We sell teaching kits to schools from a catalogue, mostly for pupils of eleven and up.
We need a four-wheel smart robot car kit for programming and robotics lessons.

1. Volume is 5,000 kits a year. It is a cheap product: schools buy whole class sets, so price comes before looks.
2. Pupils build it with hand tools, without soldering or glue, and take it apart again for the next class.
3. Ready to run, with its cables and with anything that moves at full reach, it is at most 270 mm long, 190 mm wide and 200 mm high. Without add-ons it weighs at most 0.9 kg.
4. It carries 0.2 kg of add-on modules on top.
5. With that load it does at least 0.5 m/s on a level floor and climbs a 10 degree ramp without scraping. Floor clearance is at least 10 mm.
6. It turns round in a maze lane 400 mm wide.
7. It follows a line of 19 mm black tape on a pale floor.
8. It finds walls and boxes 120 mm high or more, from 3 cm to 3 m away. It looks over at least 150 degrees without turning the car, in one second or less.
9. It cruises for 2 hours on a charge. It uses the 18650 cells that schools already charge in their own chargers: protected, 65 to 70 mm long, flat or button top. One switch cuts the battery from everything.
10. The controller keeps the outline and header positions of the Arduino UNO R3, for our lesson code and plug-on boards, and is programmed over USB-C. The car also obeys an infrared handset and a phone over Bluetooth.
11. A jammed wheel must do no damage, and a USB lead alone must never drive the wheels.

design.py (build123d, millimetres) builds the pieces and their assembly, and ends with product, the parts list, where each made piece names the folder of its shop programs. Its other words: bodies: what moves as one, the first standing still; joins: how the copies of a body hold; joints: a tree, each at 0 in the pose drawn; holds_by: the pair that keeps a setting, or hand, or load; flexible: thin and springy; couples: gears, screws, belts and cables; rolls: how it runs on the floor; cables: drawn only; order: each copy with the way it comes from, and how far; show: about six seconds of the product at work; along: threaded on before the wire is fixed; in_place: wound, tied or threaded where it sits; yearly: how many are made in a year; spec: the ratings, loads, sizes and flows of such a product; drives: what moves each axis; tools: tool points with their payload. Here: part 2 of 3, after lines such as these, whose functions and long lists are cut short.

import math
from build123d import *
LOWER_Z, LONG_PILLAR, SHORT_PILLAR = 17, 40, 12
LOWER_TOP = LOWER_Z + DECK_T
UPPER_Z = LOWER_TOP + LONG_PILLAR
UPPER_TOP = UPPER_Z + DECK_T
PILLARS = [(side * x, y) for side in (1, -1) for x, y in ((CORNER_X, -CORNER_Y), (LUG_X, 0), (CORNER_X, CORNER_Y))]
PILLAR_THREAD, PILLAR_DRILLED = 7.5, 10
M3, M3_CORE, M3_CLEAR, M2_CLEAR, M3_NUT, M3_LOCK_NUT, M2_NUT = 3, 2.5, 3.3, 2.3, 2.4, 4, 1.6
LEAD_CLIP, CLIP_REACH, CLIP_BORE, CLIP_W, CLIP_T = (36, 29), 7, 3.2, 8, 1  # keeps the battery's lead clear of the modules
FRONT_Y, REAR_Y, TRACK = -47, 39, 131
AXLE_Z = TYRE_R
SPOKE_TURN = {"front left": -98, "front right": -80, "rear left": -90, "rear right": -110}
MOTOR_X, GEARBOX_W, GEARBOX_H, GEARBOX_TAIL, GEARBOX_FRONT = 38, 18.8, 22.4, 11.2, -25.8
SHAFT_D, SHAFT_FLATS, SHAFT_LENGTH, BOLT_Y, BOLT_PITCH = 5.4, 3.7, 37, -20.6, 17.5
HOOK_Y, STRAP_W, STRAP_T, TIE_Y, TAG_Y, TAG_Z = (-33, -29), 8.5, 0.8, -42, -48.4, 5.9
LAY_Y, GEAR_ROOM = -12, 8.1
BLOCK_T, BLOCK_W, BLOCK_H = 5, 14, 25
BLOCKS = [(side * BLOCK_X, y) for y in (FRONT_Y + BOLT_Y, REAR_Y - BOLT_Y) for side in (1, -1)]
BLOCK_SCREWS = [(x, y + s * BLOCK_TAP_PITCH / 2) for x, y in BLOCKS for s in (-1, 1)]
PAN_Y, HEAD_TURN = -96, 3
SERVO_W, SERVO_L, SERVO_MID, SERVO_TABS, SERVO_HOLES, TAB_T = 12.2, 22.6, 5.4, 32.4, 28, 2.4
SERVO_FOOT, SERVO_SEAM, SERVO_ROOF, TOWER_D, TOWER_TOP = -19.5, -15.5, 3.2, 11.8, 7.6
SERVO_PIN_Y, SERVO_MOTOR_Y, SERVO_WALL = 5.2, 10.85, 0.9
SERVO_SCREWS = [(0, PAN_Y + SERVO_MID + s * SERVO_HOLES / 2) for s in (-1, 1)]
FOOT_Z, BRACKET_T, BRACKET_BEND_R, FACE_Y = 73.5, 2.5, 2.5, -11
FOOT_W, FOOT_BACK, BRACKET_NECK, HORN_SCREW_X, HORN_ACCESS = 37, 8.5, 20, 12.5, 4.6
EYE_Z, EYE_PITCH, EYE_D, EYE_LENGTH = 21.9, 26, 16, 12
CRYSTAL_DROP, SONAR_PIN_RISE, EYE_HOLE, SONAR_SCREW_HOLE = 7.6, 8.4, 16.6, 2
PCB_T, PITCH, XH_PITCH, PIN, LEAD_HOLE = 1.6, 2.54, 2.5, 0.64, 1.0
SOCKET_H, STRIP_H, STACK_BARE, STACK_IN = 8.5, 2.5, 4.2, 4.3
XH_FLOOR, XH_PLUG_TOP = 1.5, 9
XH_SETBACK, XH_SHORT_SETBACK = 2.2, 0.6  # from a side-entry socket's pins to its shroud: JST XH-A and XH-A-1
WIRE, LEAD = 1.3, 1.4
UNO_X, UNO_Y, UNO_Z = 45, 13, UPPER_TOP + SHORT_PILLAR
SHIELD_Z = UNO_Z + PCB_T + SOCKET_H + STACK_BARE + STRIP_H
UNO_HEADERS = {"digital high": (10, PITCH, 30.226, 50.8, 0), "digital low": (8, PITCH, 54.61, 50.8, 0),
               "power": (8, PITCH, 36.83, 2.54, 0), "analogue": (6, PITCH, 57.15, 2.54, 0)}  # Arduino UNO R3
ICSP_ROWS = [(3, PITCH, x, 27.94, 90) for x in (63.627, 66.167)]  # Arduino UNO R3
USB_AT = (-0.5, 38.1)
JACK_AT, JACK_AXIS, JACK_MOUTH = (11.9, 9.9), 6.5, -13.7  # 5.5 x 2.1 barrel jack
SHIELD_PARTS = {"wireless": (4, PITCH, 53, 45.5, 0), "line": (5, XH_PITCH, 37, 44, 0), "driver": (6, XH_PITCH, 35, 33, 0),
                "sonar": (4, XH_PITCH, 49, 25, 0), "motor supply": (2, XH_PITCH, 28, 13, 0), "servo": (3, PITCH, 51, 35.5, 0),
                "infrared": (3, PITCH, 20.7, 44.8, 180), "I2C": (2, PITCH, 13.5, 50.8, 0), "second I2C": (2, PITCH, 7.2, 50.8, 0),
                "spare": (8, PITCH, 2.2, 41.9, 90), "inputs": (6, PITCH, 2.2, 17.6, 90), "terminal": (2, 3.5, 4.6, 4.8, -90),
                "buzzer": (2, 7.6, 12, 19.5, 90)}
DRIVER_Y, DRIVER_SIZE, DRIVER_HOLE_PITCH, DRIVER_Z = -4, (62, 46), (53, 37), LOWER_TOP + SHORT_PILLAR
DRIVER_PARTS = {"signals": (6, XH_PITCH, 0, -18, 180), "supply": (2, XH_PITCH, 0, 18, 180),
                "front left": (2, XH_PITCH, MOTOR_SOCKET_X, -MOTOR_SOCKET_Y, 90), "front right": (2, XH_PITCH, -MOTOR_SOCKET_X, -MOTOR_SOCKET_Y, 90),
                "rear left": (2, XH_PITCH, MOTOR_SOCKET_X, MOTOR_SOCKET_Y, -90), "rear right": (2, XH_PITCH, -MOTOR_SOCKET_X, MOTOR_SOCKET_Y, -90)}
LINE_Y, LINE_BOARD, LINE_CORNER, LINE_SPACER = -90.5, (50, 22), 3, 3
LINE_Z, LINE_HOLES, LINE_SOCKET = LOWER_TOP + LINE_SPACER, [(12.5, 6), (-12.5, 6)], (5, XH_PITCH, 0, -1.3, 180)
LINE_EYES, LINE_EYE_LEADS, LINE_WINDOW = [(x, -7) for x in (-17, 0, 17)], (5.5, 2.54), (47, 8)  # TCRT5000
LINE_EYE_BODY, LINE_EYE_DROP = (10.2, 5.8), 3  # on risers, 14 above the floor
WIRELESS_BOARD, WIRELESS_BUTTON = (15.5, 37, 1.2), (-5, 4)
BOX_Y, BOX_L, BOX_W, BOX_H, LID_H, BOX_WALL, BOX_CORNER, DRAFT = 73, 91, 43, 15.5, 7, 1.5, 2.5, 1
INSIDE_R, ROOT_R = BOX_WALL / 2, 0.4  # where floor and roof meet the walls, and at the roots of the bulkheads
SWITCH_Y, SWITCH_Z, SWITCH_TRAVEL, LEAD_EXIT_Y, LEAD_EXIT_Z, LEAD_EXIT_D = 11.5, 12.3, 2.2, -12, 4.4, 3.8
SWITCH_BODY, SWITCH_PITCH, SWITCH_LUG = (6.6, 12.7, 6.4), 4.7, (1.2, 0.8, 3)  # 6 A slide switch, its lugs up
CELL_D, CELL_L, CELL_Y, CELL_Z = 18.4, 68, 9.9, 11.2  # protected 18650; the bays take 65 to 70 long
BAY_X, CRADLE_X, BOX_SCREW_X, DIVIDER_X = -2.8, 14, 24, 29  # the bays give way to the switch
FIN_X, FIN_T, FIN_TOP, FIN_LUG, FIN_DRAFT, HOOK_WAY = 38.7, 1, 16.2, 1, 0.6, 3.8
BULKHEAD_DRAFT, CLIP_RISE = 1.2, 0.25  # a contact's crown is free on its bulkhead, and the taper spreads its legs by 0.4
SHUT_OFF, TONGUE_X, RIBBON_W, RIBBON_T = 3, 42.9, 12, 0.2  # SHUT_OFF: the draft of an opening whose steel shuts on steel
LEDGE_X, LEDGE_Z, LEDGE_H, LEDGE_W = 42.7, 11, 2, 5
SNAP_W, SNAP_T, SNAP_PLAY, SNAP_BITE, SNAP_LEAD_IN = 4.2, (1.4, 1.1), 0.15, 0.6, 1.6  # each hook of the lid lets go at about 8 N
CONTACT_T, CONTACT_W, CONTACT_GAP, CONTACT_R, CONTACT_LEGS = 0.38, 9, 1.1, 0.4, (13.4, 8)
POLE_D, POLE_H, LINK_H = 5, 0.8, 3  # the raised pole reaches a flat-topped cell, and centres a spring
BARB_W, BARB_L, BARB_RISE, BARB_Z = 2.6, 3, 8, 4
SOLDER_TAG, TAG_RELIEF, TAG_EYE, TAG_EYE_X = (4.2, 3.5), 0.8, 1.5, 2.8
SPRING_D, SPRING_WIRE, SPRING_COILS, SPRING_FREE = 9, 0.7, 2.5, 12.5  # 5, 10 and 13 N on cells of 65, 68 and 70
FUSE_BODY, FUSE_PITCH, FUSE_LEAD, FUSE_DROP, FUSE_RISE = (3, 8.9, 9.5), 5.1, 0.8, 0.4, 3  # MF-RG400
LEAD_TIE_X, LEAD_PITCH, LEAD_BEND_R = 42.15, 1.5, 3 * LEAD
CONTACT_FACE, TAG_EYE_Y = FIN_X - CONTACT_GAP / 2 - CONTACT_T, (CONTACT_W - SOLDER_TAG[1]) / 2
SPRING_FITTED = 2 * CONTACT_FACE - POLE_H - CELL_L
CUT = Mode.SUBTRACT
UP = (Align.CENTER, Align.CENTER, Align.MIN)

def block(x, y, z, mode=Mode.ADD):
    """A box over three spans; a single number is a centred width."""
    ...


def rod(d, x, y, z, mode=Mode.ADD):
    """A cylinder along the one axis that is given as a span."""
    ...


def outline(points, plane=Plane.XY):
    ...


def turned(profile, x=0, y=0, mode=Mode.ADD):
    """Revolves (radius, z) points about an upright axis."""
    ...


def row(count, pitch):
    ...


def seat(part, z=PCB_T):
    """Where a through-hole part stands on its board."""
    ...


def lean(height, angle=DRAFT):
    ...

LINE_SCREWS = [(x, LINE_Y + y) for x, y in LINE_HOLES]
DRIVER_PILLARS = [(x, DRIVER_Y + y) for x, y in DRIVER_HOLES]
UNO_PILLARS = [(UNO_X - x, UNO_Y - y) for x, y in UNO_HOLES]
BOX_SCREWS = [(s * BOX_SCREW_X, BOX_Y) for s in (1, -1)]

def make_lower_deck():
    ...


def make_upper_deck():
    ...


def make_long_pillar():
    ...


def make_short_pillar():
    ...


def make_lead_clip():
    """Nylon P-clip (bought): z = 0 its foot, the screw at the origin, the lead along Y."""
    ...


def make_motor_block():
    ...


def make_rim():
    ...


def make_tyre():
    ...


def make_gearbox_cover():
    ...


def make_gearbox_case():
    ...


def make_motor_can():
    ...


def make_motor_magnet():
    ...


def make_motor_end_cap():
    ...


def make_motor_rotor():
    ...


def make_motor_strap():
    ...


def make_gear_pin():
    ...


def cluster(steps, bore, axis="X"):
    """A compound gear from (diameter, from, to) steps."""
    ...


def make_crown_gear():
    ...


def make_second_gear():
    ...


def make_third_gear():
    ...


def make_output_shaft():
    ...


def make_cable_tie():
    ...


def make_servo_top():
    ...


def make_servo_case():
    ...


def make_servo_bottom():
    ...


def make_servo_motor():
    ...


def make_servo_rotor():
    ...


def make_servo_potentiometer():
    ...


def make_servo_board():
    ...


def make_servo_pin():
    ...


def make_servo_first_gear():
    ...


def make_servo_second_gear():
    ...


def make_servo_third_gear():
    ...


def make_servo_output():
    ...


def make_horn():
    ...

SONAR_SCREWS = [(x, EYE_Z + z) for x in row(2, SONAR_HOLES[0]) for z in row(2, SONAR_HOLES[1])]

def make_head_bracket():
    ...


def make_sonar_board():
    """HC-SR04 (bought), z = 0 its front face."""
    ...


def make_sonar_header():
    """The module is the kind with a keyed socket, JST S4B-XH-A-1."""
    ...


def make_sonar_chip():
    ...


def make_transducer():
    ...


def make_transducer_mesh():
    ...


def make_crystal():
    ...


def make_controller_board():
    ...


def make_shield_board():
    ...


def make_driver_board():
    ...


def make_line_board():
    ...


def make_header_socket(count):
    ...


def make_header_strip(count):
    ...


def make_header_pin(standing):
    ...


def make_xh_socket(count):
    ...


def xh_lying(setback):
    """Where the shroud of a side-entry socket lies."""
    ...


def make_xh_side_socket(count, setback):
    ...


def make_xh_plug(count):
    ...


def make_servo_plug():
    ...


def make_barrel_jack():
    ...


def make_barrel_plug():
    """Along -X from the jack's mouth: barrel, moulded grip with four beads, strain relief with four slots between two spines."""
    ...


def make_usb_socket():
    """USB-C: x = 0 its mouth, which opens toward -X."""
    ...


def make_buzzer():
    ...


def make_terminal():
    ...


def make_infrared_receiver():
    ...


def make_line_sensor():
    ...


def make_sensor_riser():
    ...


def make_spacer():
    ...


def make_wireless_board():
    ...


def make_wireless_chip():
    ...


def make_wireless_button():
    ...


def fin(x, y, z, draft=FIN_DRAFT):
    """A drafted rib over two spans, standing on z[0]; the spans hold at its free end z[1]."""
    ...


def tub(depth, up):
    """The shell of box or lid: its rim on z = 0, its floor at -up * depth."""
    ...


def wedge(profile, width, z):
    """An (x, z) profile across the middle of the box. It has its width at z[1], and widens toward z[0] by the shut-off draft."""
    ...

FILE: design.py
def bulkhead(x, y, start):
    """The wall that takes the thrust of the cell at y, from start off the middle of the box to its side."""
    side, top, way = BOX_W / 2 - BOX_WALL + 0.3, FIN_TOP + FIN_LUG, math.copysign(1, y)
    half = CONTACT_W / 2 + 0.3
    lug = [(half + 1.2, BOX_H), (half + 1.1, top), (half + 0.05, top), (half, FIN_TOP - CLIP_RISE)]
    edge = [(way * (start - 0.2), BOX_WALL), (way * side, BOX_WALL), (way * side, BOX_H), *[(y + way * d, z) for d, z in lug], *[(y - way * d, z) for d, z in reversed(lug)], (way * start, BOX_H)]
    with BuildPart(mode=Mode.PRIVATE) as wall:
        fin((x - FIN_T / 2, x + FIN_T / 2), (-BOX_W, BOX_W), (BOX_WALL, top), BULKHEAD_DRAFT)
        extrude(outline(edge, Plane.YZ.offset(x)), FIN_T, both=True, mode=Mode.INTERSECT)
    return wall.part


def floor_openings():
    """Up through the floor of the box: a pocket under each ledge, and a window in each bulkhead for its contact's barb.."""
    near, far = LEDGE_X - 0.3, LEDGE_X + SNAP_BITE + 0.4
    pocket = wedge([(near - lean(LEDGE_Z, SHUT_OFF), 0), (far + lean(LEDGE_Z), 0), (far, LEDGE_Z), (near, LEDGE_Z)], LEDGE_W, (0, LEDGE_Z))
    with BuildPart(mode=Mode.PRIVATE) as openings:
        with PolarLocations(0, 2):
            add(pocket)
        for x in row(2, 2 * FIN_X):
            for y in row(2, 2 * CELL_Y):
                fin((BAY_X + x - 0.8, BAY_X + x + 0.8), (y - BARB_W / 2 - 0.5, y + BARB_W / 2 + 0.5), (0, BARB_Z + BARB_L + 0.2), SHUT_OFF)
    return openings.part


def make_battery_box():
    side, end, top = BOX_W / 2 - BOX_WALL, BOX_L / 2 - BOX_WALL, LEDGE_Z + LEDGE_H
    back = LEDGE_X + SNAP_BITE
    ledge = wedge([(back, BOX_WALL), (end + 0.3, BOX_WALL), (end + 0.3, top), (LEDGE_X + 0.8, top), (LEDGE_X, LEDGE_Z + 0.8), (LEDGE_X, LEDGE_Z), (back, LEDGE_Z)],
                  LEDGE_W - 2 * lean(LEDGE_H, SHUT_OFF), (0, top))
    with BuildPart() as box:
        add(Pos(0, 0, BOX_H) * tub(BOX_H, 1))
        # bulkheads with their stays, cradles, the switch's seat and the ledges for the lid's hooks
        add([bulkhead(BAY_X + way * FIN_X, y, start) for way, start in ((1, 0), (-1, HOOK_WAY)) for y in row(2, 2 * CELL_Y)])
        fillet([e for e in box.edges(Select.NEW) if e.bounding_box().min.Z < BOX_H - 1], ROOT_R)
        with BuildPart() as cradles:
            for x in row(2, 2 * CRADLE_X):
                fin((x - 0.5, x + 0.5), (-side, side), (BOX_WALL, 6))
            for y in row(2, 2 * CELL_Y):
                rod(CELL_D + 0.3, (-CRADLE_X - 2, CRADLE_X + 2), y, CELL_Z + 0.1, CUT)
        fin((DIVIDER_X, BAY_X + FIN_X), (-0.45, 0.45), (BOX_WALL, BOX_H - 1))
        for s in (1, -1):
            fin((-end - 0.3, BAY_X - FIN_X), (s * (HOOK_WAY + 0.1), s * (HOOK_WAY + 1.1)), (BOX_WALL, BOX_H - 1))
            rod(M3_CLEAR, s * BOX_SCREW_X, 0, (0, BOX_WALL), CUT)
            seat_y = SWITCH_Y + s * SWITCH_PITCH / 2
            fin((end - 2.2, end + 0.3), (seat_y - 0.5, seat_y + 0.5), (BOX_WALL, SWITCH_Z - SWITCH_BODY[2] / 2))
        with PolarLocations(0, 2):
            add(ledge)
        add(floor_openings(), mode=CUT)
        notch = [(SWITCH_Y - 3.6, SWITCH_Z - 1.8), (SWITCH_Y + 3.6, SWITCH_Z - 1.8), (SWITCH_Y + 3.8, BOX_H), (SWITCH_Y - 3.8, BOX_H)]
        extrude(outline(notch, Plane.YZ.offset(end - 1)), 4, dir=(1, 0, 0), mode=CUT)
        rod(LEAD_EXIT_D, (end - 1, end + 2), LEAD_EXIT_Y, LEAD_EXIT_Z, CUT)
    return box.part


# A hook of the lid as (x, z): the root and the neck of its outer face, and its barb, whose 45 degree shoulder bears on the ledge
SNAP_ROOT, SNAP_NECK = (LEDGE_X - SNAP_PLAY - 0.15, LID_H), (LEDGE_X - SNAP_PLAY, LEDGE_Z - BOX_H + SNAP_PLAY)
SNAP_BARB = (LEDGE_X + SNAP_BITE, LEDGE_Z - BOX_H - SNAP_BITE)
SNAP_SPAN = (LID_H, SNAP_BARB[1] - 0.2 - SNAP_LEAD_IN)


def roof_openings():
    """Down through the roof of the lid to each hook's barb.."""
    rim = (SNAP_BARB[0] + lean(-SNAP_BARB[1], SHUT_OFF), 0)
    slot = wedge([SNAP_ROOT, SNAP_NECK, SNAP_BARB, rim, (rim[0] + lean(LID_H), LID_H)], SNAP_W, SNAP_SPAN)
    with BuildPart(mode=Mode.PRIVATE) as openings:
        with PolarLocations(0, 2):
            add(slot)
    return openings.part


def make_battery_lid():
    """It is alike at both ends and touches nothing but the box, so it goes on either way round."""
    side, end, roof, tip = BOX_W / 2 - BOX_WALL, BOX_L / 2 - BOX_WALL, LID_H - BOX_WALL, SNAP_SPAN[1]
    back = SNAP_NECK[0] - SNAP_T[1]
    hook = wedge([(SNAP_ROOT[0] - SNAP_T[0], roof), (back, SNAP_NECK[1]), (back + 0.05, tip), (SNAP_NECK[0] - 0.15, tip), (SNAP_BARB[0], tip + SNAP_LEAD_IN),
                  (SNAP_BARB[0], 0), (end + 0.3, 0), (end + 0.3, roof)], SNAP_W, SNAP_SPAN)
    with BuildPart() as lid:
        add(tub(LID_H, -1))
        # two snap hooks and four locating tongues
        with PolarLocations(0, 2):
            add(hook)
        add(roof_openings(), mode=CUT)
        for s in (1, -1):
            for t in (1, -1):
                fin((s * (TONGUE_X - 0.5), s * (TONGUE_X + 0.5)), (t * (side - 1.8), t * (side - 0.3)), (roof, -2))
                fin((s * (TONGUE_X - 0.4), s * (end + 0.2)), (t * (side - 1.7), t * (side + 0.2)), (roof, 0))
    return lid.part


def clip():
    """A contact over a bulkhead of the box, z = 0 under its crown. Its long leg, at -X, has the pole toward the cell and the barb toward the bulkhead.."""
    inner, outer, barb_root = CONTACT_GAP / 2, CONTACT_GAP / 2 + CONTACT_T, BARB_Z - FIN_TOP
    with BuildPart(mode=Mode.PRIVATE) as contact:
        with BuildSketch(Plane.XZ):
            with Locations((0, CONTACT_T - CONTACT_LEGS[0])):
                RectangleRounded(2 * outer, 2 * CONTACT_LEGS[0], CONTACT_R + CONTACT_T)
                RectangleRounded(2 * inner, 2 * (CONTACT_LEGS[0] - CONTACT_T), CONTACT_R, mode=CUT)
            for side, leg in zip((Align.MAX, Align.MIN), CONTACT_LEGS):
                with Locations((0, -leg)):
                    Rectangle(2 * outer, 2 * CONTACT_LEGS[0], align=(side, Align.MAX), mode=CUT)
        extrude(amount=CONTACT_W / 2, both=True)
        for face, mode in ((outer, Mode.ADD), (inner, CUT)):
            with Locations(Pos(-face, 0, CELL_Z - FIN_TOP) * Rot(0, -90, 0)):
                Cone(POLE_D / 2 + POLE_H, POLE_D / 2, POLE_H, align=UP, mode=mode)
        block((-outer, -inner), BARB_W + 0.04, (barb_root, barb_root + BARB_L + 0.04), CUT)
        with Locations(Pos(-inner - CONTACT_T / 2, 0, barb_root) * Rot(0, BARB_RISE, 0)):
            block(CONTACT_T, BARB_W, (-0.1, BARB_L))
    return contact.part


def make_cell_contact():
    """Part of the crown runs on as a solder tag, which stands free above the box's rim.."""
    bend, edge = CONTACT_GAP / 2 - CONTACT_R, CONTACT_W / 2 - SOLDER_TAG[1]
    with BuildPart() as contact:
        add(clip())
        block((bend, SOLDER_TAG[0]), (edge - TAG_RELIEF, CONTACT_W), (-CONTACT_LEGS[0], CONTACT_T), CUT)
        block((bend, SOLDER_TAG[0]), (edge, CONTACT_W / 2), (0, CONTACT_T))
        rod(TAG_EYE, TAG_EYE_X, TAG_EYE_Y, (0, CONTACT_T), CUT)
    return contact.part


def make_link_contact():
    """Two clips in one strip, which puts the cells in series.."""
    with BuildPart() as link:
        with GridLocations(1, 2 * CELL_Y, 1, 2):
            add(clip())
        block((-CONTACT_GAP / 2 - CONTACT_T, -CONTACT_GAP / 2), 2 * CELL_Y - CONTACT_W, (-CONTACT_LEGS[0], LINK_H - CONTACT_LEGS[0]))
    return link.part


def make_battery_fuse():
    """Resettable fuse (bought), hanging by its short lead from the eye of a tag at z = 0."""
    thick, width, height = FUSE_BODY
    with BuildPart() as fuse:
        with BuildSketch(Plane.YZ):
            with Locations((-FUSE_PITCH / 2, -FUSE_DROP - height / 2)):
                RectangleRounded(width, height, 2.5)
        extrude(amount=thick / 2, both=True)
        for y, rise in ((0, 1.2), (-FUSE_PITCH, FUSE_RISE + 0.5)):
            rod(FUSE_LEAD, 0, y, (-height / 2, rise))
    return fuse.part


def make_lead_tie():
    """Drawn tight round the twin lead, which runs along X. It can't pass the lead's hole, and so takes a pull off the solder.."""
    with BuildPart() as tie:
        with BuildSketch(Plane.YZ):
            SlotOverall(LEAD_PITCH + LEAD + 1.6, LEAD + 1.6, 90)
            SlotOverall(LEAD_PITCH + LEAD, LEAD, 90, mode=CUT)
        extrude(amount=0.9, both=True)
        block(3.2, (-LEAD / 2 - 0.2, -LEAD / 2 - 3), 3.2)
    return tie.part


def make_pull_ribbon():
    """Glued to the front wall, it passes under both cells and ends on top of the rear one: a pull lifts them out.."""
    top = CELL_Z + CELL_D / 2 + 2 * RIBBON_T
    wall = lambda z: BOX_W / 2 - BOX_WALL - lean(BOX_H - z)
    with BuildPart() as ribbon:
        with BuildSketch(Plane.YZ) as loop:
            Polygon((-wall(top), top), (-wall(BOX_WALL), BOX_WALL), (wall(BOX_WALL), BOX_WALL), (wall(top), top), align=None)
            fillet(loop.vertices().sort_by_distance((-BOX_W, top, 0))[1:], 8)
            offset(amount=-RIBBON_T, mode=CUT)
            with Locations((0, BOX_H - 0.5)):
                Rectangle(BOX_W, BOX_H, align=(Align.MAX, Align.MIN), mode=CUT)
        extrude(amount=RIBBON_W / 2, both=True)
    return ribbon.part


def make_cell_spring():
    return cluster([(SPRING_D, 0, SPRING_FITTED)], SPRING_D - 2 * SPRING_WIRE, "Z")


def make_cell():
    r, shoulder = CELL_D / 2, CELL_L - 1.2
    with BuildPart() as cell:
        turned([(0, 0), (r - 0.4, 0), (r, 0.5), (r, shoulder - 0.5), (r - 0.4, shoulder), (3.3, shoulder), (3.3, CELL_L), (0, CELL_L)])
    return cell.part


def make_switch_body():
    """Slide switch (bought): x = 0 its face, the knob slides along Y."""
    depth, length, height = SWITCH_BODY
    with BuildPart() as body:
        block((-depth, 0), length, height)
        block((-3, -0.6), 3.2 + SWITCH_TRAVEL + 2, 3.6, CUT)
        block((-1, 0), 3 + SWITCH_TRAVEL, 3.1, CUT)
        for y in row(3, SWITCH_PITCH):
            with Locations((-depth / 2, y, height / 2)):
                Box(*SWITCH_LUG, align=UP)
    return body.part


def make_switch_knob():
    with BuildPart() as knob:
        block((-2.95, -0.65), 5, 3.5)
        block((-1, 3.4), 3, 3)
    return knob.part


# ---------------------------------------------------------------- standard fasteners: heads bear on z = 0

def make_cap_screw(length):
    with BuildPart() as screw:
        turned([(0, -length), (1.15, -length), (M3 / 2, 0.35 - length), (M3 / 2, 0), (2.75, 0), (2.75, 2.7), (2.5, 3), (0, 3)])
        with BuildSketch(Plane.XY.offset(3)):
            RegularPolygon(1.25, 6, major_radius=False)
        extrude(amount=-1.6, mode=CUT)
    return screw.part


def make_pan_screw(d, length, head_d, head_h, pointed=False):
    tip = [(0.2, -length), (d / 2, 0.8 * d - length)] if pointed else [(0.38 * d, -length), (d / 2, 0.12 * d - length)]
    with BuildPart() as screw:
        turned([(0, -length), *tip, (d / 2, 0), (head_d / 2, 0), (head_d / 2, head_h), (0, head_h)])
        fillet(screw.edges().sort_by(Axis.Z)[-1], 0.55 * head_h)
        with Locations((0, 0, head_h)), PolarLocations(0, 2, angular_range=180):
            Box(0.55 * head_d, 0.13 * head_d, 1.2 * head_h, mode=CUT)
    return screw.part


def make_nut(d, flats, height):
    edge = lean(flats * 0.08, 30)
    with BuildPart() as nut:
        with BuildSketch():
            RegularPolygon(flats / 2, 6, major_radius=False)
        extrude(amount=height)
        turned([(d / 2, 0), (flats * 0.49, 0), (flats * 0.58, edge), (flats * 0.58, height - edge), (flats * 0.49, height), (d / 2, height)], mode=Mode.INTERSECT)
    return nut.part


def make_lock_nut():
    with BuildPart() as nut:
        add(make_nut(M3, 5.5, M3_NUT))
        turned([(M3 / 2, M3_NUT), (2.6, M3_NUT), (2.6, M3_LOCK_NUT - 0.4), (2.2, M3_LOCK_NUT), (M3 / 2, M3_LOCK_NUT)])
    return nut.part


# ---------------------------------------------------------------- places

DOWN = Rot(180, 0, 0)
MOTORS = {"front left": Pos(MOTOR_X, FRONT_Y, AXLE_Z), "front right": Pos(-MOTOR_X, FRONT_Y, AXLE_Z) * Rot(0, 180, 0),
          "rear left": Pos(MOTOR_X, REAR_Y, AXLE_Z) * Rot(180, 0, 0), "rear right": Pos(-MOTOR_X, REAR_Y, AXLE_Z) * Rot(0, 0, 180)}
SHAFTS = [place * Rot(SPOKE_TURN[name], 0, 0) for name, place in MOTORS.items()]
WHEELS = [place * Pos(TRACK / 2 - MOTOR_X, 0, 0) * Rot(0, 90, 0) for place in SHAFTS]
BOLTS = [place * Pos(0, BOLT_Y, z) * Rot(0, 90, 0) for place in MOTORS.values() for z in row(2, BOLT_PITCH)]
TIES = [Pos((place * Pos(0, TIE_Y, 0)).position) for place in MOTORS.values()]
SERVO = Pos(0, PAN_Y, UPPER_Z)
HEAD = Pos(0, PAN_Y, FOOT_Z) * Rot(0, 0, HEAD_TURN)
SONAR = HEAD * Pos(0, FACE_Y + BRACKET_T, EYE_Z) * Rot(90, 0, 0)
SONAR_HEADER = SONAR * Pos(0, SONAR_PIN_RISE, -PCB_T) * DOWN
UNO = Pos(UNO_X, UNO_Y, UNO_Z) * Rot(0, 0, 180)
SHIELD = Pos(UNO_X, UNO_Y, SHIELD_Z) * Rot(0, 0, 180)
DRIVER, LINE, BOX = Pos(0, DRIVER_Y, DRIVER_Z), Pos(0, LINE_Y, LINE_Z), Pos(0, BOX_Y, UPPER_TOP)
ON_SHIELD = {name: SHIELD * seat(part) for name, part in SHIELD_PARTS.items()}
ON_DRIVER = {name: DRIVER * seat(part) for name, part in DRIVER_PARTS.items()}
UNDER_SHIELD = {name: SHIELD * seat(part, 0) * DOWN for name, part in UNO_HEADERS.items()}
ON_UNO = {name: UNO * seat(part) for name, part in UNO_HEADERS.items()}
ON_ICSP = [UNO * seat(part) for part in ICSP_ROWS]
JACK = UNO * Pos(*JACK_AT, PCB_T)
BARREL_PLUG = JACK * Pos(JACK_MOUTH, 0, JACK_AXIS) * Rot(0, -90, 0)
WIRELESS = ON_SHIELD["wireless"] * Pos(0, 0, SOCKET_H + STRIP_H)
LINE_PLUG, SONAR_PLUG = LINE * seat(LINE_SOCKET) * xh_lying(XH_SETBACK), SONAR_HEADER * xh_lying(XH_SHORT_SETBACK)
SWITCH = BOX * Pos(BOX_L / 2 - BOX_WALL - lean(BOX_H - SWITCH_Z), SWITCH_Y, SWITCH_Z) * Rot(0, DRAFT, 0)
CONTACTS = [BOX * Pos(BAY_X + FIN_X, y, FIN_TOP) for y in (CELL_Y, -CELL_Y)]  # the rear cell's plus, the front cell's minus
LINK = BOX * Pos(BAY_X - FIN_X, 0, FIN_TOP) * Rot(0, 0, 180)
FUSE = CONTACTS[1] * Pos(TAG_EYE_X, TAG_EYE_Y - (TAG_EYE - FUSE_LEAD) / 2, 0)
SPRINGS = [BOX * Pos(BAY_X, 0, CELL_Z) * Rot(0, 0, turn) * Pos(-CONTACT_FACE, CELL_Y, 0) * Rot(0, 90, 0) for turn in (0, 180)]
PIN_HEADERS = ["servo", "I2C", "second I2C", "spare", "inputs"]
TWO_WAY = [ON_SHIELD["motor supply"], *[ON_DRIVER[name] for name in ("supply", *MOTORS)]]


# ---------------------------------------------------------------- electrics
# Rail      source                                          volts       amps
# BATTERY   two protected 18650 cells, slide switch and     7.4         1 cruising; 5 with all motors and the servo stalled on a full pack (8.4 V behind 0.43 ohm):
#           a resettable 4 A fuse in the box                            twin lead of 0.5 mm2, barrel plug, jack, 5 A fuse and MOSFET of the controller
# VIN       two pins of the controller's power header       5 to 8.4    4.8 at most, through the shield; ADC7 reads it; green terminal as a tap
#           (the UNO's reserved pin is the second)
# VM right  TPS54302 on the driver, by the twin white lead  6.5         0.4 cruising, 1.2 with the wheels slipping, 2.3 stalled; off while its input is under 4.8 V
# VM left   the same, by a pair in the six-way ribbon       6.5         the same
# +5V       SPX2920 on the controller, behind a diode;      5           0.28: processor, USB bridge, HC-SR04, line board, receiver, buzzer, Bluetooth
#           or USB, which reaches no motor
# SERVO     TPS54302 on the shield                          5           0.7 at stall
# +3V3      AMS1117-3.3 on the controller                   3.3         0.05: input header
# Load                 driver or input                                          cable
# four wheel motors    two DRV8411, a bridge of 4 A peak each, held to 1.25 A;  a red and a black lead each; D11, D6 right and D5, D3 left by the six-way ribbon
#                      1.15 A at stall, which a 0.5 A resettable fuse ends
# pan servo            its own board and potentiometer, D9                      brown, red and orange lead
# HC-SR04              D12 trigger, D4 echo                                     four-way ribbon
# line sensors         MCP6004 followers, A0 to A2 as analogue inputs           five-way ribbon
# stop                 the slide switch, in the positive lead                   cuts the battery from every rail; there is no brake, wheel encoder or fan
# The lid snaps off, and the pull ribbon lifts the cells out to be charged. A ribbon cable is drawn as its conductors side by side

X, Y, Z = Vector(1, 0, 0), Vector(0, 1, 0), Vector(0, 0, 1)


def cable(d, finish, points, start, end, on_head=0):
    """One conductor through points; it leaves its first along start and reaches its last along end. The first on_head points turn with the head."""
    points = [Vector(p) for p in points]
    ways = [Vector(start), *[((b - a).normalized() + (c - b).normalized()) for a, b, c in zip(points, points[1:], points[2:])], Vector(end)]
    return {"d": d, "finish": finish, "through": [["head" if k < on_head else "frame", [round(v, 2) for v in p], [round(v, 3) for v in way.normalized()]]
                                                   for k, (p, way) in enumerate(zip(points, ways))]}


def ribbon(colours, first, route, last, pitches=(XH_PITCH, XH_PITCH), on_head=0):
    """Conductors side by side from one plug's wire entry (a place whose Z leads out) to another's; route is (point, the way across)."""
    cables, ahead = [], [(end * Pos(0, 0, 1)).position - end.position for end in (first, last)]
    sides = [(end * Pos(1, 0, 0)).position - end.position for end in (first, last)]
    sides = [side * math.copysign(1, side.dot(Vector(near[1]))) for side, near in zip(sides, (route[0], route[-1]))]
    for colour, k in zip(colours, row(len(colours), 1)):
        middle = [Vector(p) + Vector(way).normalized() * (k * (WIRE + 0.02)) for p, way in route]
        ends = [end.position + side * (k * pitch) for end, side, pitch in zip((first, last), sides, pitches)]
        cables.append(cable(WIRE, colour + " plastic", [ends[0], *middle, ends[1]], ahead[0], -ahead[1], on_head))
    return cables


def entry(plug):
    return plug * Pos(0, 0, XH_PLUG_TOP - 1.5)


def flat(count):
    return ["#e48ab8"] + ["#f1edf5"] * (count - 1)


def motor_leads(name):
    """The two leads of one motor: from its tags, under the tie, past the block and over the shaft to the driver.
    The four motors are wired alike: red from the tag at the motor's own -Z to pin 1, the outer pin of its socket."""
    home, plug = MOTORS[name].position, entry(ON_DRIVER[name])
    side, end = math.copysign(1, home.X), math.copysign(1, home.Y)
    cables = []
    for colour, pole in (("red", 1), ("black", -1)):
        up = pole * side * end
        run = [(8.3, -TAG_Y - 0.8, up * TAG_Z), (8.3, -TIE_Y - 1.4, up * TAG_Z), (12.5, 34, up * 4.6), (18, 24, up * 1.2), (22.2 + up * 0.8, 10, 5 + up), (23 + up * 0.8, -3, 14.5 + up * 1.6)]
        points = [(home.X - side * inward, home.Y + end * along, AXLE_Z + z) for inward, along, z in run]
        socket = plug.position + Y * (end * pole * XH_PITCH / 2)
        crest = (socket.X - side * (1.5 + up * 0.8), socket.Y + end * 7, 53 - pole * 1.6)
        cables.append(cable(WIRE, colour + " plastic", [*points, crest, socket], -Y * end, -Z))
    return cables


def battery_leads():
    """The twin lead: from the switch's front lug to the plug's centre, and from the fuse to the plug's sleeve.
    Each core turns down from its joint, runs forward over the floor, and turns out through the tie and the hole."""
    at = lambda x, y, z: (BOX * Pos(x, y, z)).position
    lug = (SWITCH * Pos(-SWITCH_BODY[0] / 2, -SWITCH_PITCH - SWITCH_LUG[1] / 2, SWITCH_BODY[2] / 2 + 2)).position
    fuse_lead = (FUSE * Pos(0, FUSE_LEAD / 2 - FUSE_PITCH, FUSE_RISE)).position
    lane, corner = 37.5, lean(LEAD_BEND_R, 16)
    run = LEAD_EXIT_Y + LEAD_BEND_R

    def down_and_out(x, y, top, way, z):
        """Over a quarter turn at the height top, heading way, down at y, and along the floor at z."""
        return [at(x, y - way * corner, top - corner), at((2 * x + lane) / 3, y, top - LEAD_BEND_R), at(lane + 0.2, y, z + LEAD_BEND_R), at(lane, y - corner, z + corner),
                at(lane, y - LEAD_BEND_R, z), *([at(lane, run, z)] if y - LEAD_BEND_R > run + 1 else []), at(lane + corner, LEAD_EXIT_Y + corner, z),
                at(lane + LEAD_BEND_R, LEAD_EXIT_Y, z), at(LEAD_TIE_X + 1, LEAD_EXIT_Y, z), at(BOX_L / 2, LEAD_EXIT_Y, z)]

    inside = [[fuse_lead, fuse_lead + Y * LEAD_BEND_R, *down_and_out(38.6, run + LEAD_BEND_R, FIN_TOP + FUSE_RISE, 1, LEAD_EXIT_Z + LEAD_PITCH / 2)],
              [lug, *down_and_out(39.3, 1.5, BOX_H + 2, -1, LEAD_EXIT_Z - LEAD_PITCH / 2)]]
    clip_x, clip_z = LEAD_CLIP[0] + CLIP_REACH, UPPER_TOP + CLIP_T + CLIP_BORE / 2
    outside = [(50.5, 55, 69), *[(clip_x, LEAD_CLIP[1] + y, clip_z) for y in (9, 4.5, -4.5, -9)],  # straight through the clip
               (45.6, 13.6, 68.2), (52, 11, 69.5), (69, 11, 71), (81, 8.5, 72.5), (87, 4.5, 78.5)]
    return [cable(LEAD, "black rubber", [*start, *[Vector(p) + Z * aside for p in outside[:-1]], Vector(outside[-1]) - X * aside, (BARREL_PLUG * Pos(-aside, 0, 33)).position], way, -X)
            for start, aside, way in zip(inside, (LEAD_PITCH / 2, -LEAD_PITCH / 2), (Y, Vector(-0.3, -1, 0)))]


def all_cables():
    twist = (1, 0.6, 0)
    sonar = [((0, -96, 126), X), ((0, -84, 151), (1, 0.2, 0)), ((-1, -69, 167), X), ((-2, -51, 174), X), ((-3, -29, 171), X), ((-4, -15, 158), (1, -0.5, 0)), ((-4, -10, 141), (1, -0.5, 0)), ((-4, -12, 122), X)]
    line = [((2, -68, 36), X), ((5, -61, 45), X), ((7, -57.5, 55), X), ((7, -58, 65), X), ((6, -63, 74), X), ((3, -68, 84), X), ((0, -70.5, 96.5), X), ((-1, -70.5, 110), X),
            ((1, -68.5, 124.5), X), ((3.5, -61, 132.5), X), ((6, -51, 133.5), X), ((8, -41, 128), X), ((8, -33, 116), X)]
    driver = [((2, -26, 51), X), ((5, -40, 55), X), ((8, -52, 62), X), ((7.5, -60, 74), X), ((5, -66, 85), X), ((3.5, -68.5, 97.5), X), ((4.5, -68.8, 110), X),
              ((8.5, -66, 125.5), X), ((12, -59.5, 135.5), X), ((12.5, -51.5, 137.5), X), ((11, -39, 133), X), ((10, -27, 123), X), ((10, -21.5, 113), X)]
    supply = [((1, 8, 53), X), ((5, -15, 57.5), X), ((8, -38, 57.5), X), ((9.5, -49.5, 62.5), X), ((8.5, -57.5, 74), X), ((6, -64, 86), X), ((4, -66.5, 98.5), X), ((3.5, -67, 111), X),
              ((5.5, -64, 123), X), ((10, -57, 130), X), ((16, -46, 129.5), twist), ((17, -28, 126), twist), ((17, -11, 120), X), ((17, -2, 112), X)]
    servo = [((1, -107, 39.5), X), ((7, -103, 34.5), (1, 1, 0)), ((15, -92, 33), (0.4, 0.3, 1)), ((15.5, -78, 33), Z), ((11, -62, 34), Z), ((2, -52, 41), (0.6, 0, 1)), ((-6, -51, 53), X), ((-7, -53, 65), X),
             ((-12, -61, 82), X), ((-17, -69, 97), X), ((-19, -73, 109), X), ((-18, -73, 121), X), ((-16, -64, 134), X), ((-13, -53, 138), X), ((-9, -36, 134), X), ((-6, -25, 123), X)]
    return [*ribbon(flat(4), entry(SONAR_PLUG), sonar, entry(ON_SHIELD["sonar"]), on_head=1),
            *ribbon(flat(5), entry(LINE_PLUG), line, entry(ON_SHIELD["line"])),
            *ribbon(flat(6), entry(ON_DRIVER["signals"]), driver, entry(ON_SHIELD["driver"])),
            *ribbon(["#f1edf5"] * 2, entry(ON_DRIVER["supply"]), supply, entry(ON_SHIELD["motor supply"])),
            *ribbon(["#5a3020", "red", "orange"], SERVO * Pos(0, -4, SERVO_FOOT + 2) * Rot(90, 0, 0), servo, ON_SHIELD["servo"] * Pos(0, 0, STRIP_H + 12.5), pitches=(WIRE + 0.02, PITCH)),
            *[lead for name in MOTORS for lead in motor_leads(name)], *battery_leads()]


if __name__ == "__main__":
    long_pillar, short_pillar, motor_block, rim, tyre = make_long_pillar(), make_short_pillar(), make_motor_block(), make_rim(), make_tyre()
    case, cover = make_gearbox_case(), make_gearbox_cover()
    can, magnet, end_cap, strap, rotor = make_motor_can(), make_motor_magnet(), make_motor_end_cap(), make_motor_strap(), make_motor_rotor()
    gear_pin, crown, second, third, shaft, tie = make_gear_pin(), make_crown_gear(), make_second_gear(), make_third_gear(), make_output_shaft(), make_cable_tie()
    deck_screw, board_screw, motor_bolt, box_screw = make_cap_screw(10), make_cap_screw(6), make_pan_screw(3, 30, 5.6, 2.4), make_pan_screw(3, 10, 5.6, 2.4)
    m2_screw, sonar_screw = make_pan_screw(2, 12, 4, 1.6), make_pan_screw(1.6, 8, 3.2, 1.3)
    servo_screw, tapping_screw, horn_screw = make_pan_screw(2, 10, 4, 1.6), make_pan_screw(1.9, 8, 3.6, 1.6, True), make_pan_screw(1.9, 5, 3.6, 1.6, True)
    m3_nut, m2_nut, sonar_nut, spacer = make_nut(3, 5.5, M3_NUT), make_nut(2, 4, M2_NUT), make_nut(1.6, 3.2, 1.3), make_spacer()
    lock_nut = make_lock_nut()
    transducer, mesh, sonar_chip, line_sensor = make_transducer(), make_transducer_mesh(), make_sonar_chip(), make_line_sensor()
    contact, spring, cell, riser = make_cell_contact(), make_cell_spring(), make_cell(), make_sensor_riser()
    socket = {n: make_header_socket(n) for n in (4, 6, 8, 10)}
    strip = {n: make_header_strip(n) for n in (2, 3, 6, 8, 10)}
    xh, plug = {n: make_xh_socket(n) for n in (2, 4, 5, 6)}, {n: make_xh_plug(n) for n in (2, 4, 5, 6)}
    header_pin, stack_pin, wireless_pin = make_header_pin(6), make_header_pin(STACK_BARE + STACK_IN), make_header_pin(STACK_IN)
    lay = [place * Pos(0, LAY_Y, 0) for place in MOTORS.values()]
    eyes = [SONAR * Pos(x, 0) for x in row(2, EYE_PITCH)]
    sonar_screws = [HEAD * Pos(x, FACE_Y, z) * Rot(90, 0, 0) for x, z in SONAR_SCREWS]
    assembly = Compound(children=[
        Pos(0, 0, LOWER_Z) * make_lower_deck(),  # Lower deck-1
        Pos(0, 0, UPPER_Z) * make_upper_deck(),  # Upper deck-1
        *[Pos(x, y, LOWER_TOP) * long_pillar for x, y in PILLARS],  # Long pillar
        *[Pos(x, y, LOWER_TOP) * short_pillar for x, y in DRIVER_PILLARS],  # Short pillar
        *[Pos(x, y, UPPER_TOP) * short_pillar for x, y in UNO_PILLARS],  # Short pillar
        *[Pos(x, y, LOWER_Z) * DOWN * deck_screw for x, y in BLOCK_SCREWS + DRIVER_PILLARS + PILLARS],  # Deck screw
        *[Pos(x, y, UPPER_Z) * DOWN * deck_screw for x, y in UNO_PILLARS],  # Deck screw
        *[Pos(x, y, UPPER_TOP) * deck_screw for x, y in PILLARS],  # Deck screw
        *[Pos(x, y, DRIVER_Z + PCB_T) * board_screw for x, y in DRIVER_PILLARS],  # Board screw
        *[Pos(x, y, UNO_Z + PCB_T) * board_screw for x, y in UNO_PILLARS],  # Board screw
        *[Pos(x, y, LOWER_TOP) * motor_block for x, y in BLOCKS],  # Motor block
        *[place * case for place in MOTORS.values()],  # Gearbox case
        *[place * Rot(0, 180, 0) * cover for place in MOTORS.values()],  # Gearbox cover
        *[place * can for place in MOTORS.values()],  # Motor can
        *[place * Rot(0, turn, 0) * magnet for place in MOTORS.values() for turn in (0, 180)],  # Motor magnet
        *[place * end_cap for place in MOTORS.values()],  # Motor end cap
        *[place * strap for place in MOTORS.values()],  # Motor strap
        *[place * rotor for place in MOTORS.values()],  # Motor rotor
        *[place * gear_pin for place in lay],  # Gear pin
        *[place * crown for place in lay],  # Crown gear
        *[place * second for place in MOTORS.values()],  # Second gear
        *[place * third for place in lay],  # Third gear
        *[place * shaft for place in SHAFTS],  # Output shaft
        *[place * tie for place in TIES],  # Cable tie
        *[place * Pos(0, 0, GEARBOX_W / 2) * motor_bolt for place in BOLTS],  # Motor bolt
        *[place * Pos(0, 0, -GEARBOX_W / 2 - BLOCK_T) * DOWN * Rot(0, 0, 30) * lock_nut for place in BOLTS],  # Lock nut
        *[place * rim for place in WHEELS],  # Rim
        *[place * tyre for place in WHEELS],  # Tyre
        SERVO * make_servo_top(),  # Servo top-1
        SERVO * make_servo_case(),  # Servo case-1
        SERVO * make_servo_bottom(),  # Servo bottom-1
        SERVO * make_servo_motor(),  # Servo motor-1
        SERVO * make_servo_potentiometer(),  # Servo potentiometer-1
        SERVO * make_servo_board(),  # Servo board-1

        SERVO * Pos(0, SERVO_PIN_Y) * make_servo_pin(),  # Servo pin-1
        SERVO * Pos(0, SERVO_MOTOR_Y) * make_servo_rotor(),  # Servo rotor-1
        SERVO * Pos(0, SERVO_PIN_Y) * make_servo_first_gear(),  # Servo first gear-1
        SERVO * make_servo_second_gear(),  # Servo second gear-1
        SERVO * Pos(0, SERVO_PIN_Y) * make_servo_third_gear(),  # Servo third gear-1
        SERVO * Rot(0, 0, HEAD_TURN) * make_servo_output(),  # Servo output-1
        *[Pos(x, y, UPPER_TOP) * servo_screw for x, y in SERVO_SCREWS],  # Servo screw
        *[Pos(x, y, UPPER_Z - TAB_T - M2_NUT) * m2_nut for x, y in SERVO_SCREWS],  # M2 nut
        HEAD * make_horn(),  # Horn-1
        HEAD * Pos(0, 0, -0.7) * horn_screw,  # Horn screw-1
        HEAD * make_head_bracket(),  # Head bracket-1
        *[HEAD * Pos(x, 0, BRACKET_T) * tapping_screw for x in row(2, 2 * HORN_SCREW_X)],  # Tapping screw
        SONAR * make_sonar_board(),  # Sonar board-1
        *[place * transducer for place in eyes],  # Transducer
        *[place * Pos(0, 0, EYE_LENGTH - 1) * mesh for place in eyes],  # Transducer mesh
        *[place * Pos(0, 0, -PCB_T) * DOWN * sonar_chip for place in eyes],  # Sonar chip
        SONAR * Pos(0, -CRYSTAL_DROP) * make_crystal(),  # Sonar crystal-1
        SONAR_HEADER * make_sonar_header(),  # Sonar header-1
        *[place * sonar_screw for place in sonar_screws],  # Sonar screw
        *[place * Pos(0, 0, -BRACKET_T - PCB_T) * DOWN * sonar_nut for place in sonar_screws],  # Sonar nut
        LINE * make_line_board(),  # Line board-1
        LINE * seat(LINE_SOCKET) * make_xh_side_socket(5, XH_SETBACK),  # Line socket-1
        *[LINE * Pos(x, y, -LINE_EYE_DROP) * DOWN * line_sensor for x, y in LINE_EYES],  # Line sensor
        *[LINE * Pos(x, y) * DOWN * riser for x, y in LINE_EYES],  # Sensor riser
        *[Pos(x, y, LOWER_TOP) * spacer for x, y in LINE_SCREWS],  # Spacer
        *[Pos(x, y, LOWER_Z) * DOWN * m2_screw for x, y in LINE_SCREWS],  # Line screw
        *[Pos(x, y, LINE_Z + PCB_T) * m2_nut for x, y in LINE_SCREWS],  # M2 nut
        DRIVER * make_driver_board(),  # Driver board-1
        UNO * make_controller_board(),  # Controller board-1
        JACK * make_barrel_jack(),  # Barrel jack-1
        UNO * Pos(*USB_AT, PCB_T) * make_usb_socket(),  # USB socket-1
        BARREL_PLUG * make_barrel_plug(),  # Barrel plug-1
        ON_UNO["digital high"] * socket[10],  # Header socket 10-1
        *[ON_UNO[name] * socket[8] for name in ("digital low", "power")],  # Header socket 8
        ON_UNO["analogue"] * socket[6],  # Header socket 6-1
        SHIELD * make_shield_board(),  # Shield board-1
        UNDER_SHIELD["digital high"] * strip[10],  # Stacking strip 10-1
        *[UNDER_SHIELD[name] * strip[8] for name in ("digital low", "power")],  # Stacking strip 8
        UNDER_SHIELD["analogue"] * strip[6],  # Stacking strip 6-1
        *[UNDER_SHIELD[name] * Pos(x, 0) * stack_pin for name, part in UNO_HEADERS.items() for x in row(part[0], PITCH)],  # Stacking pin
        ON_SHIELD["servo"] * strip[3],  # Servo header-1
        ON_SHIELD["I2C"] * strip[2],  # I2C header-1
        ON_SHIELD["second I2C"] * strip[2],  # Second I2C header-1
        ON_SHIELD["spare"] * strip[8],  # Spare header-1
        ON_SHIELD["inputs"] * strip[6],  # Input header-1
        *[place * strip[3] for place in ON_ICSP],  # ICSP header
        *[ON_SHIELD[name] * Pos(x, 0) * header_pin for name in PIN_HEADERS for x in row(SHIELD_PARTS[name][0], PITCH)],  # Header pin
        *[place * Pos(x, 0) * header_pin for place in ON_ICSP for x in row(3, PITCH)],  # Header pin
        ON_SHIELD["wireless"] * socket[4],  # Header socket 4-1
        ON_SHIELD["infrared"] * make_infrared_receiver(),  # Infrared receiver-1
        ON_SHIELD["buzzer"] * make_buzzer(),  # Buzzer-1
        ON_SHIELD["terminal"] * make_terminal(),  # Screw terminal-1
        ON_SHIELD["sonar"] * xh[4],  # XH socket 4-1
        ON_SHIELD["line"] * xh[5],  # XH socket 5-1
        *[place * xh[6] for place in (ON_SHIELD["driver"], ON_DRIVER["signals"])],  # XH socket 6
        *[place * xh[2] for place in TWO_WAY],  # XH socket 2
        *[place * plug[4] for place in (ON_SHIELD["sonar"], SONAR_PLUG)],  # XH plug 4
        *[place * plug[5] for place in (ON_SHIELD["line"], LINE_PLUG)],  # XH plug 5
        *[place * plug[6] for place in (ON_SHIELD["driver"], ON_DRIVER["signals"])],  # XH plug 6
        *[place * plug[2] for place in TWO_WAY],  # XH plug 2
        ON_SHIELD["servo"] * Pos(0, 0, STRIP_H) * make_servo_plug(),  # Servo plug-1
        WIRELESS * make_wireless_board(),  # Wireless board-1
        WIRELESS * Pos(0, 0, WIRELESS_BOARD[2] + 0.8) * make_wireless_chip(),  # Wireless chip-1
        WIRELESS * Pos(*WIRELESS_BUTTON, WIRELESS_BOARD[2]) * make_wireless_button(),  # Wireless button-1
        WIRELESS * DOWN * strip[6],  # Wireless strip-1
        *[WIRELESS * DOWN * Pos(x, 0) * wireless_pin for x in row(4, PITCH)],  # Wireless pin
        BOX * make_battery_box(),  # Battery box-1
        BOX * Pos(0, 0, BOX_H) * make_battery_lid(),  # Battery lid-1
        *[Pos(x, y, UPPER_TOP + BOX_WALL) * box_screw for x, y in BOX_SCREWS],  # Box screw
        *[Pos(x, y, UPPER_TOP + 2 * CLIP_T) * box_screw for x, y in [LEAD_CLIP]],  # Box screw
        *[Pos(x, y, UPPER_Z - M3_NUT) * m3_nut for x, y in [*BOX_SCREWS, LEAD_CLIP]],  # M3 nut
        Pos(*LEAD_CLIP, UPPER_TOP) * make_lead_clip(),  # Lead clip-1
        *[place * contact for place in CONTACTS],  # Cell contact
        LINK * make_link_contact(),  # Link contact-1
        FUSE * make_battery_fuse(),  # Battery fuse-1
        BOX * Pos(LEAD_TIE_X, LEAD_EXIT_Y, LEAD_EXIT_Z) * make_lead_tie(),  # Lead tie-1
        BOX * Pos(BAY_X, 0, 0) * make_pull_ribbon(),  # Pull ribbon-1
        *[place * spring for place in SPRINGS],  # Cell spring
        *[place * Pos(0, 0, SPRING_FITTED) * cell for place in SPRINGS],  # Cell
        SWITCH * make_switch_body(),  # Switch body-1
        SWITCH * Pos(0, SWITCH_TRAVEL / 2) * make_switch_knob(),  # Switch knob-1
    ])


def copies(name, first, last=None):
    return [f"{name}-{k}" for k in range(first, (last or first) + 1)]


def made(folder, material, finish, **more):
    return {"folder": folder, "material": material, "finish": finish, **more}


def unit(name, parts):
    """The parts of one bought unit, each as (finish, material, grams)."""
    return {piece: {"bought": name, "finish": finish, "material": material, "grams": grams} for piece, (finish, material, grams) in parts.items()}


def tapped(*spans):
    return [{"male": False, "d": M3, "pitch": 0.5, "from": list(a), "to": list(b)} for a, b in spans]


def hinge(name, place, axis, **more):
    return {"name": name, "type": "hinge", "on": "frame", "moves": name, "at": list(place.position), "axis": list(axis), **more}


def geared(chain, ratios):
    """Couples along a bought gearbox, given as (joint, copy) from its output inward."""
    return [{"follows": b, "drive": a, "ratio": -ratio, "between": [gear_b, gear_a], "unit": True} for (a, gear_a), (b, gear_b), ratio in zip(chain, chain[1:], ratios)]


def put(names, way=Z, travel=30):
    return {"put": names if isinstance(names, list) else [names], "from": [round(v, 4) for v in way], "travel": travel}


def group(name, steps, way=Z, travel=40):
    return [{"group": name, "steps": steps}, put("@" + name, way, travel)]


BLACK, WHITE, YELLOW, BLUE, TIN = "black plastic", "white plastic", "#f2cf1d plastic", "#2244bb plastic", "stainless steel"
WHEEL_TRAINS = [[(f"{name} {part}", f"{piece}-{k}") for part, piece in (("wheel", "Output shaft"), ("third gear", "Third gear"), ("second gear", "Second gear"), ("crown gear", "Crown gear"), ("rotor", "Motor rotor"))]
                for k, name in enumerate(MOTORS, 1)]
SERVO_TRAIN = [("pan", "Servo output-1"), *[(f"servo {part}", f"Servo {part}-1") for part in ("third gear", "second gear", "first gear", "rotor")]]
SERVO_UNIT = [f"Servo {part}-1" for part in ("top", "case", "bottom", "motor", "potentiometer", "board", "pin")] + [copy for _, copy in SERVO_TRAIN]
SONAR_UNIT = ["Sonar board-1", *copies("Transducer", 1, 2), *copies("Transducer mesh", 1, 2), *copies("Sonar chip", 1, 2), "Sonar crystal-1", "Sonar header-1"]
WIRELESS_UNIT = ["Wireless board-1", "Wireless chip-1", "Wireless button-1", "Wireless strip-1", *copies("Wireless pin", 1, 4)]
STACKING = {"Stacking strip 10-1": ("Header socket 10-1", copies("Stacking pin", 1, 10)), "Stacking strip 8-1": ("Header socket 8-1", copies("Stacking pin", 11, 18)),
            "Stacking strip 8-2": ("Header socket 8-2", copies("Stacking pin", 19, 26)), "Stacking strip 6-1": ("Header socket 6-1", copies("Stacking pin", 27, 32))}
HEADERS = {"Servo header-1": copies("Header pin", 1, 3), "I2C header-1": copies("Header pin", 4, 5), "Second I2C header-1": copies("Header pin", 6, 7),
           "Spare header-1": copies("Header pin", 8, 15), "Input header-1": copies("Header pin", 16, 21)}
ICSP = {"ICSP header-1": copies("Header pin", 22, 24), "ICSP header-2": copies("Header pin", 25, 27)}
SOLDERED = {"Controller board-1": ["Barrel jack-1", "USB socket-1", *[socket for socket, _ in STACKING.values()]],
            "Shield board-1": ["Header socket 4-1", "Infrared receiver-1", "Buzzer-1", "Screw terminal-1", "XH socket 4-1", "XH socket 5-1", "XH socket 6-1", "XH socket 2-1"],
            "Driver board-1": ["XH socket 6-2", *copies("XH socket 2", 2, 6)], "Line board-1": ["Line socket-1", *copies("Line sensor", 1, 3)]}
FORWARD = (HEAD * Pos(0, -1, 0)).position - HEAD.position


def drive_steps(k, name):
    out = X * math.copysign(1, MOTORS[name].position.X)
    motor = [*copies("Motor magnet", 2 * k - 1, 2 * k), *[f"{part}-{k}" for part in ("Gearbox case", "Gearbox cover", "Motor can", "Motor end cap", "Motor strap", "Gear pin")], *[copy for _, copy in WHEEL_TRAINS[k - 1]]]
    return [*group(name + " drive", [{"put": motor}, put(f"Motor block-{k}", -out), put(copies("Motor bolt", 2 * k - 1, 2 * k), out, 35), put(copies("Lock nut", 2 * k - 1, 2 * k), -out, 10),
                                     {"put": [f"Cable tie-{k}"], "in_place": "tied"}]), put(copies("Deck screw", 2 * k - 1, 2 * k), -Z, 15)]


def wheel_steps(k, name):
    out = X * math.copysign(1, MOTORS[name].position.X)
    return group(name + " wheel", [{"put": [f"Rim-{k}"]}, put(f"Tyre-{k}", out)], out, 30)


product = {
    "name": "Four-wheel smart robot car",
    "yearly": 5000,
    "pieces": {
        "Lower deck": made("lower_deck", "acrylic", BLACK), "Upper deck": made("upper_deck", "acrylic", BLACK), "Head bracket": made("head_bracket", "PC", BLACK),
        "Long pillar": {"bought": "hexagon standoff M3 x 40, female-female", "finish": "brass", "material": "brass", "grams": 5.4,
                        "threads": tapped(((0, 0, 0), (0, 0, PILLAR_THREAD)), ((0, 0, LONG_PILLAR), (0, 0, LONG_PILLAR - PILLAR_THREAD)))},
        "Short pillar": {"bought": "hexagon standoff M3 x 12, female-female", "finish": "brass", "material": "brass", "grams": 1.3, "threads": tapped(((0, 0, 0), (0, 0, SHORT_PILLAR)))},
        "Motor block": made("motor_block", "aluminium 6061-T6", "aluminium"),
        "Rim": made("rim", "ABS", "#f4512c plastic"), "Tyre": made("tyre", "TPE", "black rubber"),
        "Battery box": made("battery_box", "ABS", BLACK), "Battery lid": made("battery_lid", "ABS", BLACK),
        "Cell contact": made("cell_contact", "brass C260", "nickel", flexible=True), "Link contact": made("link_contact", "brass C260", "nickel", flexible=True),
        "Cell spring": made("cell_spring", "spring steel", "nickel"),
        "Controller board": made("controller_board", "FR4", BLACK), "Shield board": made("shield_board", "FR4", BLACK),
        "Driver board": made("driver_board", "FR4", BLACK), "Line board": made("line_board", "FR4", BLACK),
        **unit("TT gear motor, brushed 130 motor 6 V 1.2 A stall with 48:1 gearbox", {
            "Gearbox case": (YELLOW, "ABS", 3.6), "Gearbox cover": (YELLOW, "ABS", 3.6), "Motor can": ("zinc steel", "steel", 5), "Motor magnet": ("dark grey plastic", "ferrite", 2), "Motor end cap": (BLACK, "PA6", 1.4),
            "Motor strap": ("clear", "PVC", 0.5), "Motor rotor": ("steel", "steel", 7), "Gear pin": ("steel", "steel", 0.4), "Crown gear": (WHITE, "acetal (POM)", 0.6),
            "Second gear": (WHITE, "acetal (POM)", 0.9), "Third gear": (WHITE, "acetal (POM)", 0.8), "Output shaft": (WHITE, "acetal (POM)", 1.8)}),
        **unit("SG90 micro servo 4.8 V 0.18 N m with potentiometer and 260:1 gearbox", {
            "Servo top": (BLUE, "PC", 1.3), "Servo case": (BLUE, "PC", 1.1), "Servo bottom": (BLUE, "PC", 0.5), "Servo motor": ("zinc steel", "steel", 2.6),
            "Servo potentiometer": ("#38c08a plastic", "PA6", 0.6), "Servo board": ("green plastic", "FR4", 0.5), "Servo pin": ("steel", "steel", 0.06), "Servo rotor": ("copper", "steel", 1.5),
            "Servo first gear": (WHITE, "acetal (POM)", 0.1), "Servo second gear": (WHITE, "acetal (POM)", 0.1), "Servo third gear": (WHITE, "acetal (POM)", 0.2), "Servo output": (WHITE, "acetal (POM)", 0.4)}),
        **unit("double-arm horn, 21-tooth 4.8 spline", {"Horn": (WHITE, "PA6", 0.4)}),
        **unit("HC-SR04 ultrasonic distance sensor 5 V 15 mA with XH socket", {
            "Sonar board": ("#1f7fa8 plastic", "FR4", 2.8), "Transducer": ("aluminium", "aluminium", 2), "Transducer mesh": ("blackened steel", "steel", 0.1),
            "Sonar chip": (BLACK, "epoxy", 0.15), "Sonar crystal": (TIN, "steel", 0.5), "Sonar header": (WHITE, "PA6", 0.5)}),
        **unit("HM-10 Bluetooth Low Energy module 5 V 40 mA", {"Wireless board": ("#5fae8c plastic", "FR4", 2.2), "Wireless chip": ("dark grey plastic", "epoxy", 0.4),
                                                    "Wireless button": (TIN, "steel", 0.05), "Wireless strip": (BLACK, "PA6", 0.1), "Wireless pin": (TIN, "brass", 0.03)}),
        **unit("long pin header 2.54 mm 3 A", {**{f"Stacking strip {n}": (BLACK, "PA6", 0.02 * n) for n in (6, 8, 10)}, "Stacking pin": (TIN, "brass", 0.05)}),
        **unit("pin header 2.54 mm 3 A", {"Servo header": (BLACK, "PA6", 0.06), "I2C header": (YELLOW, "PA6", 0.04), "Second I2C header": ("red plastic", "PA6", 0.04),
                                          "Spare header": (BLACK, "PA6", 0.16), "Input header": (YELLOW, "PA6", 0.12), "ICSP header": (BLACK, "PA6", 0.06), "Header pin": (TIN, "brass", 0.04)}),
        **{f"Header socket {n}": {"bought": f"header socket 1 x {n}, 2.54 mm", "finish": BLACK, "material": "PA6", "grams": 0.08 * n} for n in (4, 6, 8, 10)},
        **{f"XH socket {n}": {"bought": f"JST B{n}B-XH-A socket 3 A", "finish": WHITE, "material": "PA6", "grams": 0.11 * n} for n in (2, 4, 5, 6)},
        **{f"XH plug {n}": {"bought": f"JST XHP-{n} plug 3 A", "finish": WHITE, "material": "PA6", "grams": 0.12 * n} for n in (2, 4, 5, 6)},
        **unit("JST S5B-XH-A socket 3 A", {"Line socket": (WHITE, "PA6", 0.6)}),
        **unit("TCRT5000L reflective optical sensor, range 15 mm", {"Line sensor": (BLACK, "PC", 0.3)}),
        **unit("four-hole nylon component spacer 10.2 x 5.8 x 3", {"Sensor riser": (BLACK, "PA6", 0.2)}),
        **unit("three-way 2.54 mm plug", {"Servo plug": (BLACK, "PA6", 0.4)}),
        **unit("barrel jack socket 5.5 x 2.1, 5 A", {"Barrel jack": (BLACK, "PBT", 1.5)}),
        **unit("USB-C socket, 16-pin", {"USB socket": (TIN, "steel", 0.8)}),
        **unit("moulded barrel plug 5.5 x 2.1, 5 A", {"Barrel plug": (BLACK, "PVC", 4)}),
        **unit("VS1838B infrared receiver 38 kHz", {"Infrared receiver": (TIN, "steel", 0.4)}),
        **unit("magnetic buzzer 12 mm 5 V 30 mA", {"Buzzer": (BLACK, "PBT", 1.6)}),
        **unit("screw terminal, two-way 3.5 mm 10 A", {"Screw terminal": ("#8fdc9a plastic", "PA6", 1.2)}),
        **unit("slide switch 28 V 6 A", {"Switch body": (BLACK, "PBT", 1.6), "Switch knob": (BLACK, "PA6", 0.1)}),
        **unit("18650 lithium-ion cell 3.7 V 2.2 Ah with protection circuit and thermistor", {"Cell": ("#3f6fd0 plastic", "steel", 45)}),
        "Cable tie": {"bought": "cable tie 2.5 x 100", "finish": WHITE, "material": "PA6", "grams": 0.25, "flexible": True},
        **unit("nylon spacer 4.5 x 2.2 x 3", {"Spacer": (BLACK, "PA6", 0.04)}),
        **unit("nylon P-clip 3.2 mm for M3", {"Lead clip": (BLACK, "PA6", 0.3)}),
        "Lead tie": {"bought": "cable tie 1.8 x 71", "finish": WHITE, "material": "PA6", "grams": 0.05},
        **unit("MF-RG400 resettable fuse 16 V 4 A", {"Battery fuse": ("#d9a621 plastic", "epoxy", 0.6)}),
        **unit("woven polyester ribbon 12 mm", {"Pull ribbon": ("red plastic", "fabric", 0.15)}),
        # The deck screws are ordered with a nylon locking patch, since liquid thread lock crazes acrylic
        **{piece: {"bought": name, "finish": TIN} for piece, name in {
            "Deck screw": "ISO4762 M3x10", "Board screw": "ISO4762 M3x6", "Motor bolt": "ISO7045 M3x30", "Box screw": "ISO7045 M3x10", "Servo screw": "ISO7045 M2x10",
            "Line screw": "ISO7045 M2x12", "Sonar screw": "ISO7045 M1.6x8", "Tapping screw": "TAPPING 1.9x8", "Horn screw": "TAPPING 1.9x5",
            "Lock nut": "ISO10511 M3", "M3 nut": "ISO4032 M3", "M2 nut": "ISO4032 M2", "Sonar nut": "ISO4032 M1.6"}.items()},
    },
    "bodies": {
        "frame": ["Lower deck-1"],
        "head": ["Servo output-1", "Horn-1", "Horn screw-1", "Head bracket-1", *copies("Tapping screw", 1, 2), *SONAR_UNIT, *copies("Sonar screw", 1, 4), *copies("Sonar nut", 1, 4), "XH plug 4-2"],
        **{train[0][0]: [train[0][1], f"Rim-{k}", f"Tyre-{k}"] for k, train in enumerate(WHEEL_TRAINS, 1)},
        **{joint: [copy] for train in (*WHEEL_TRAINS, SERVO_TRAIN) for joint, copy in train[1:]},
        "power switch": ["Switch knob-1"],
    },
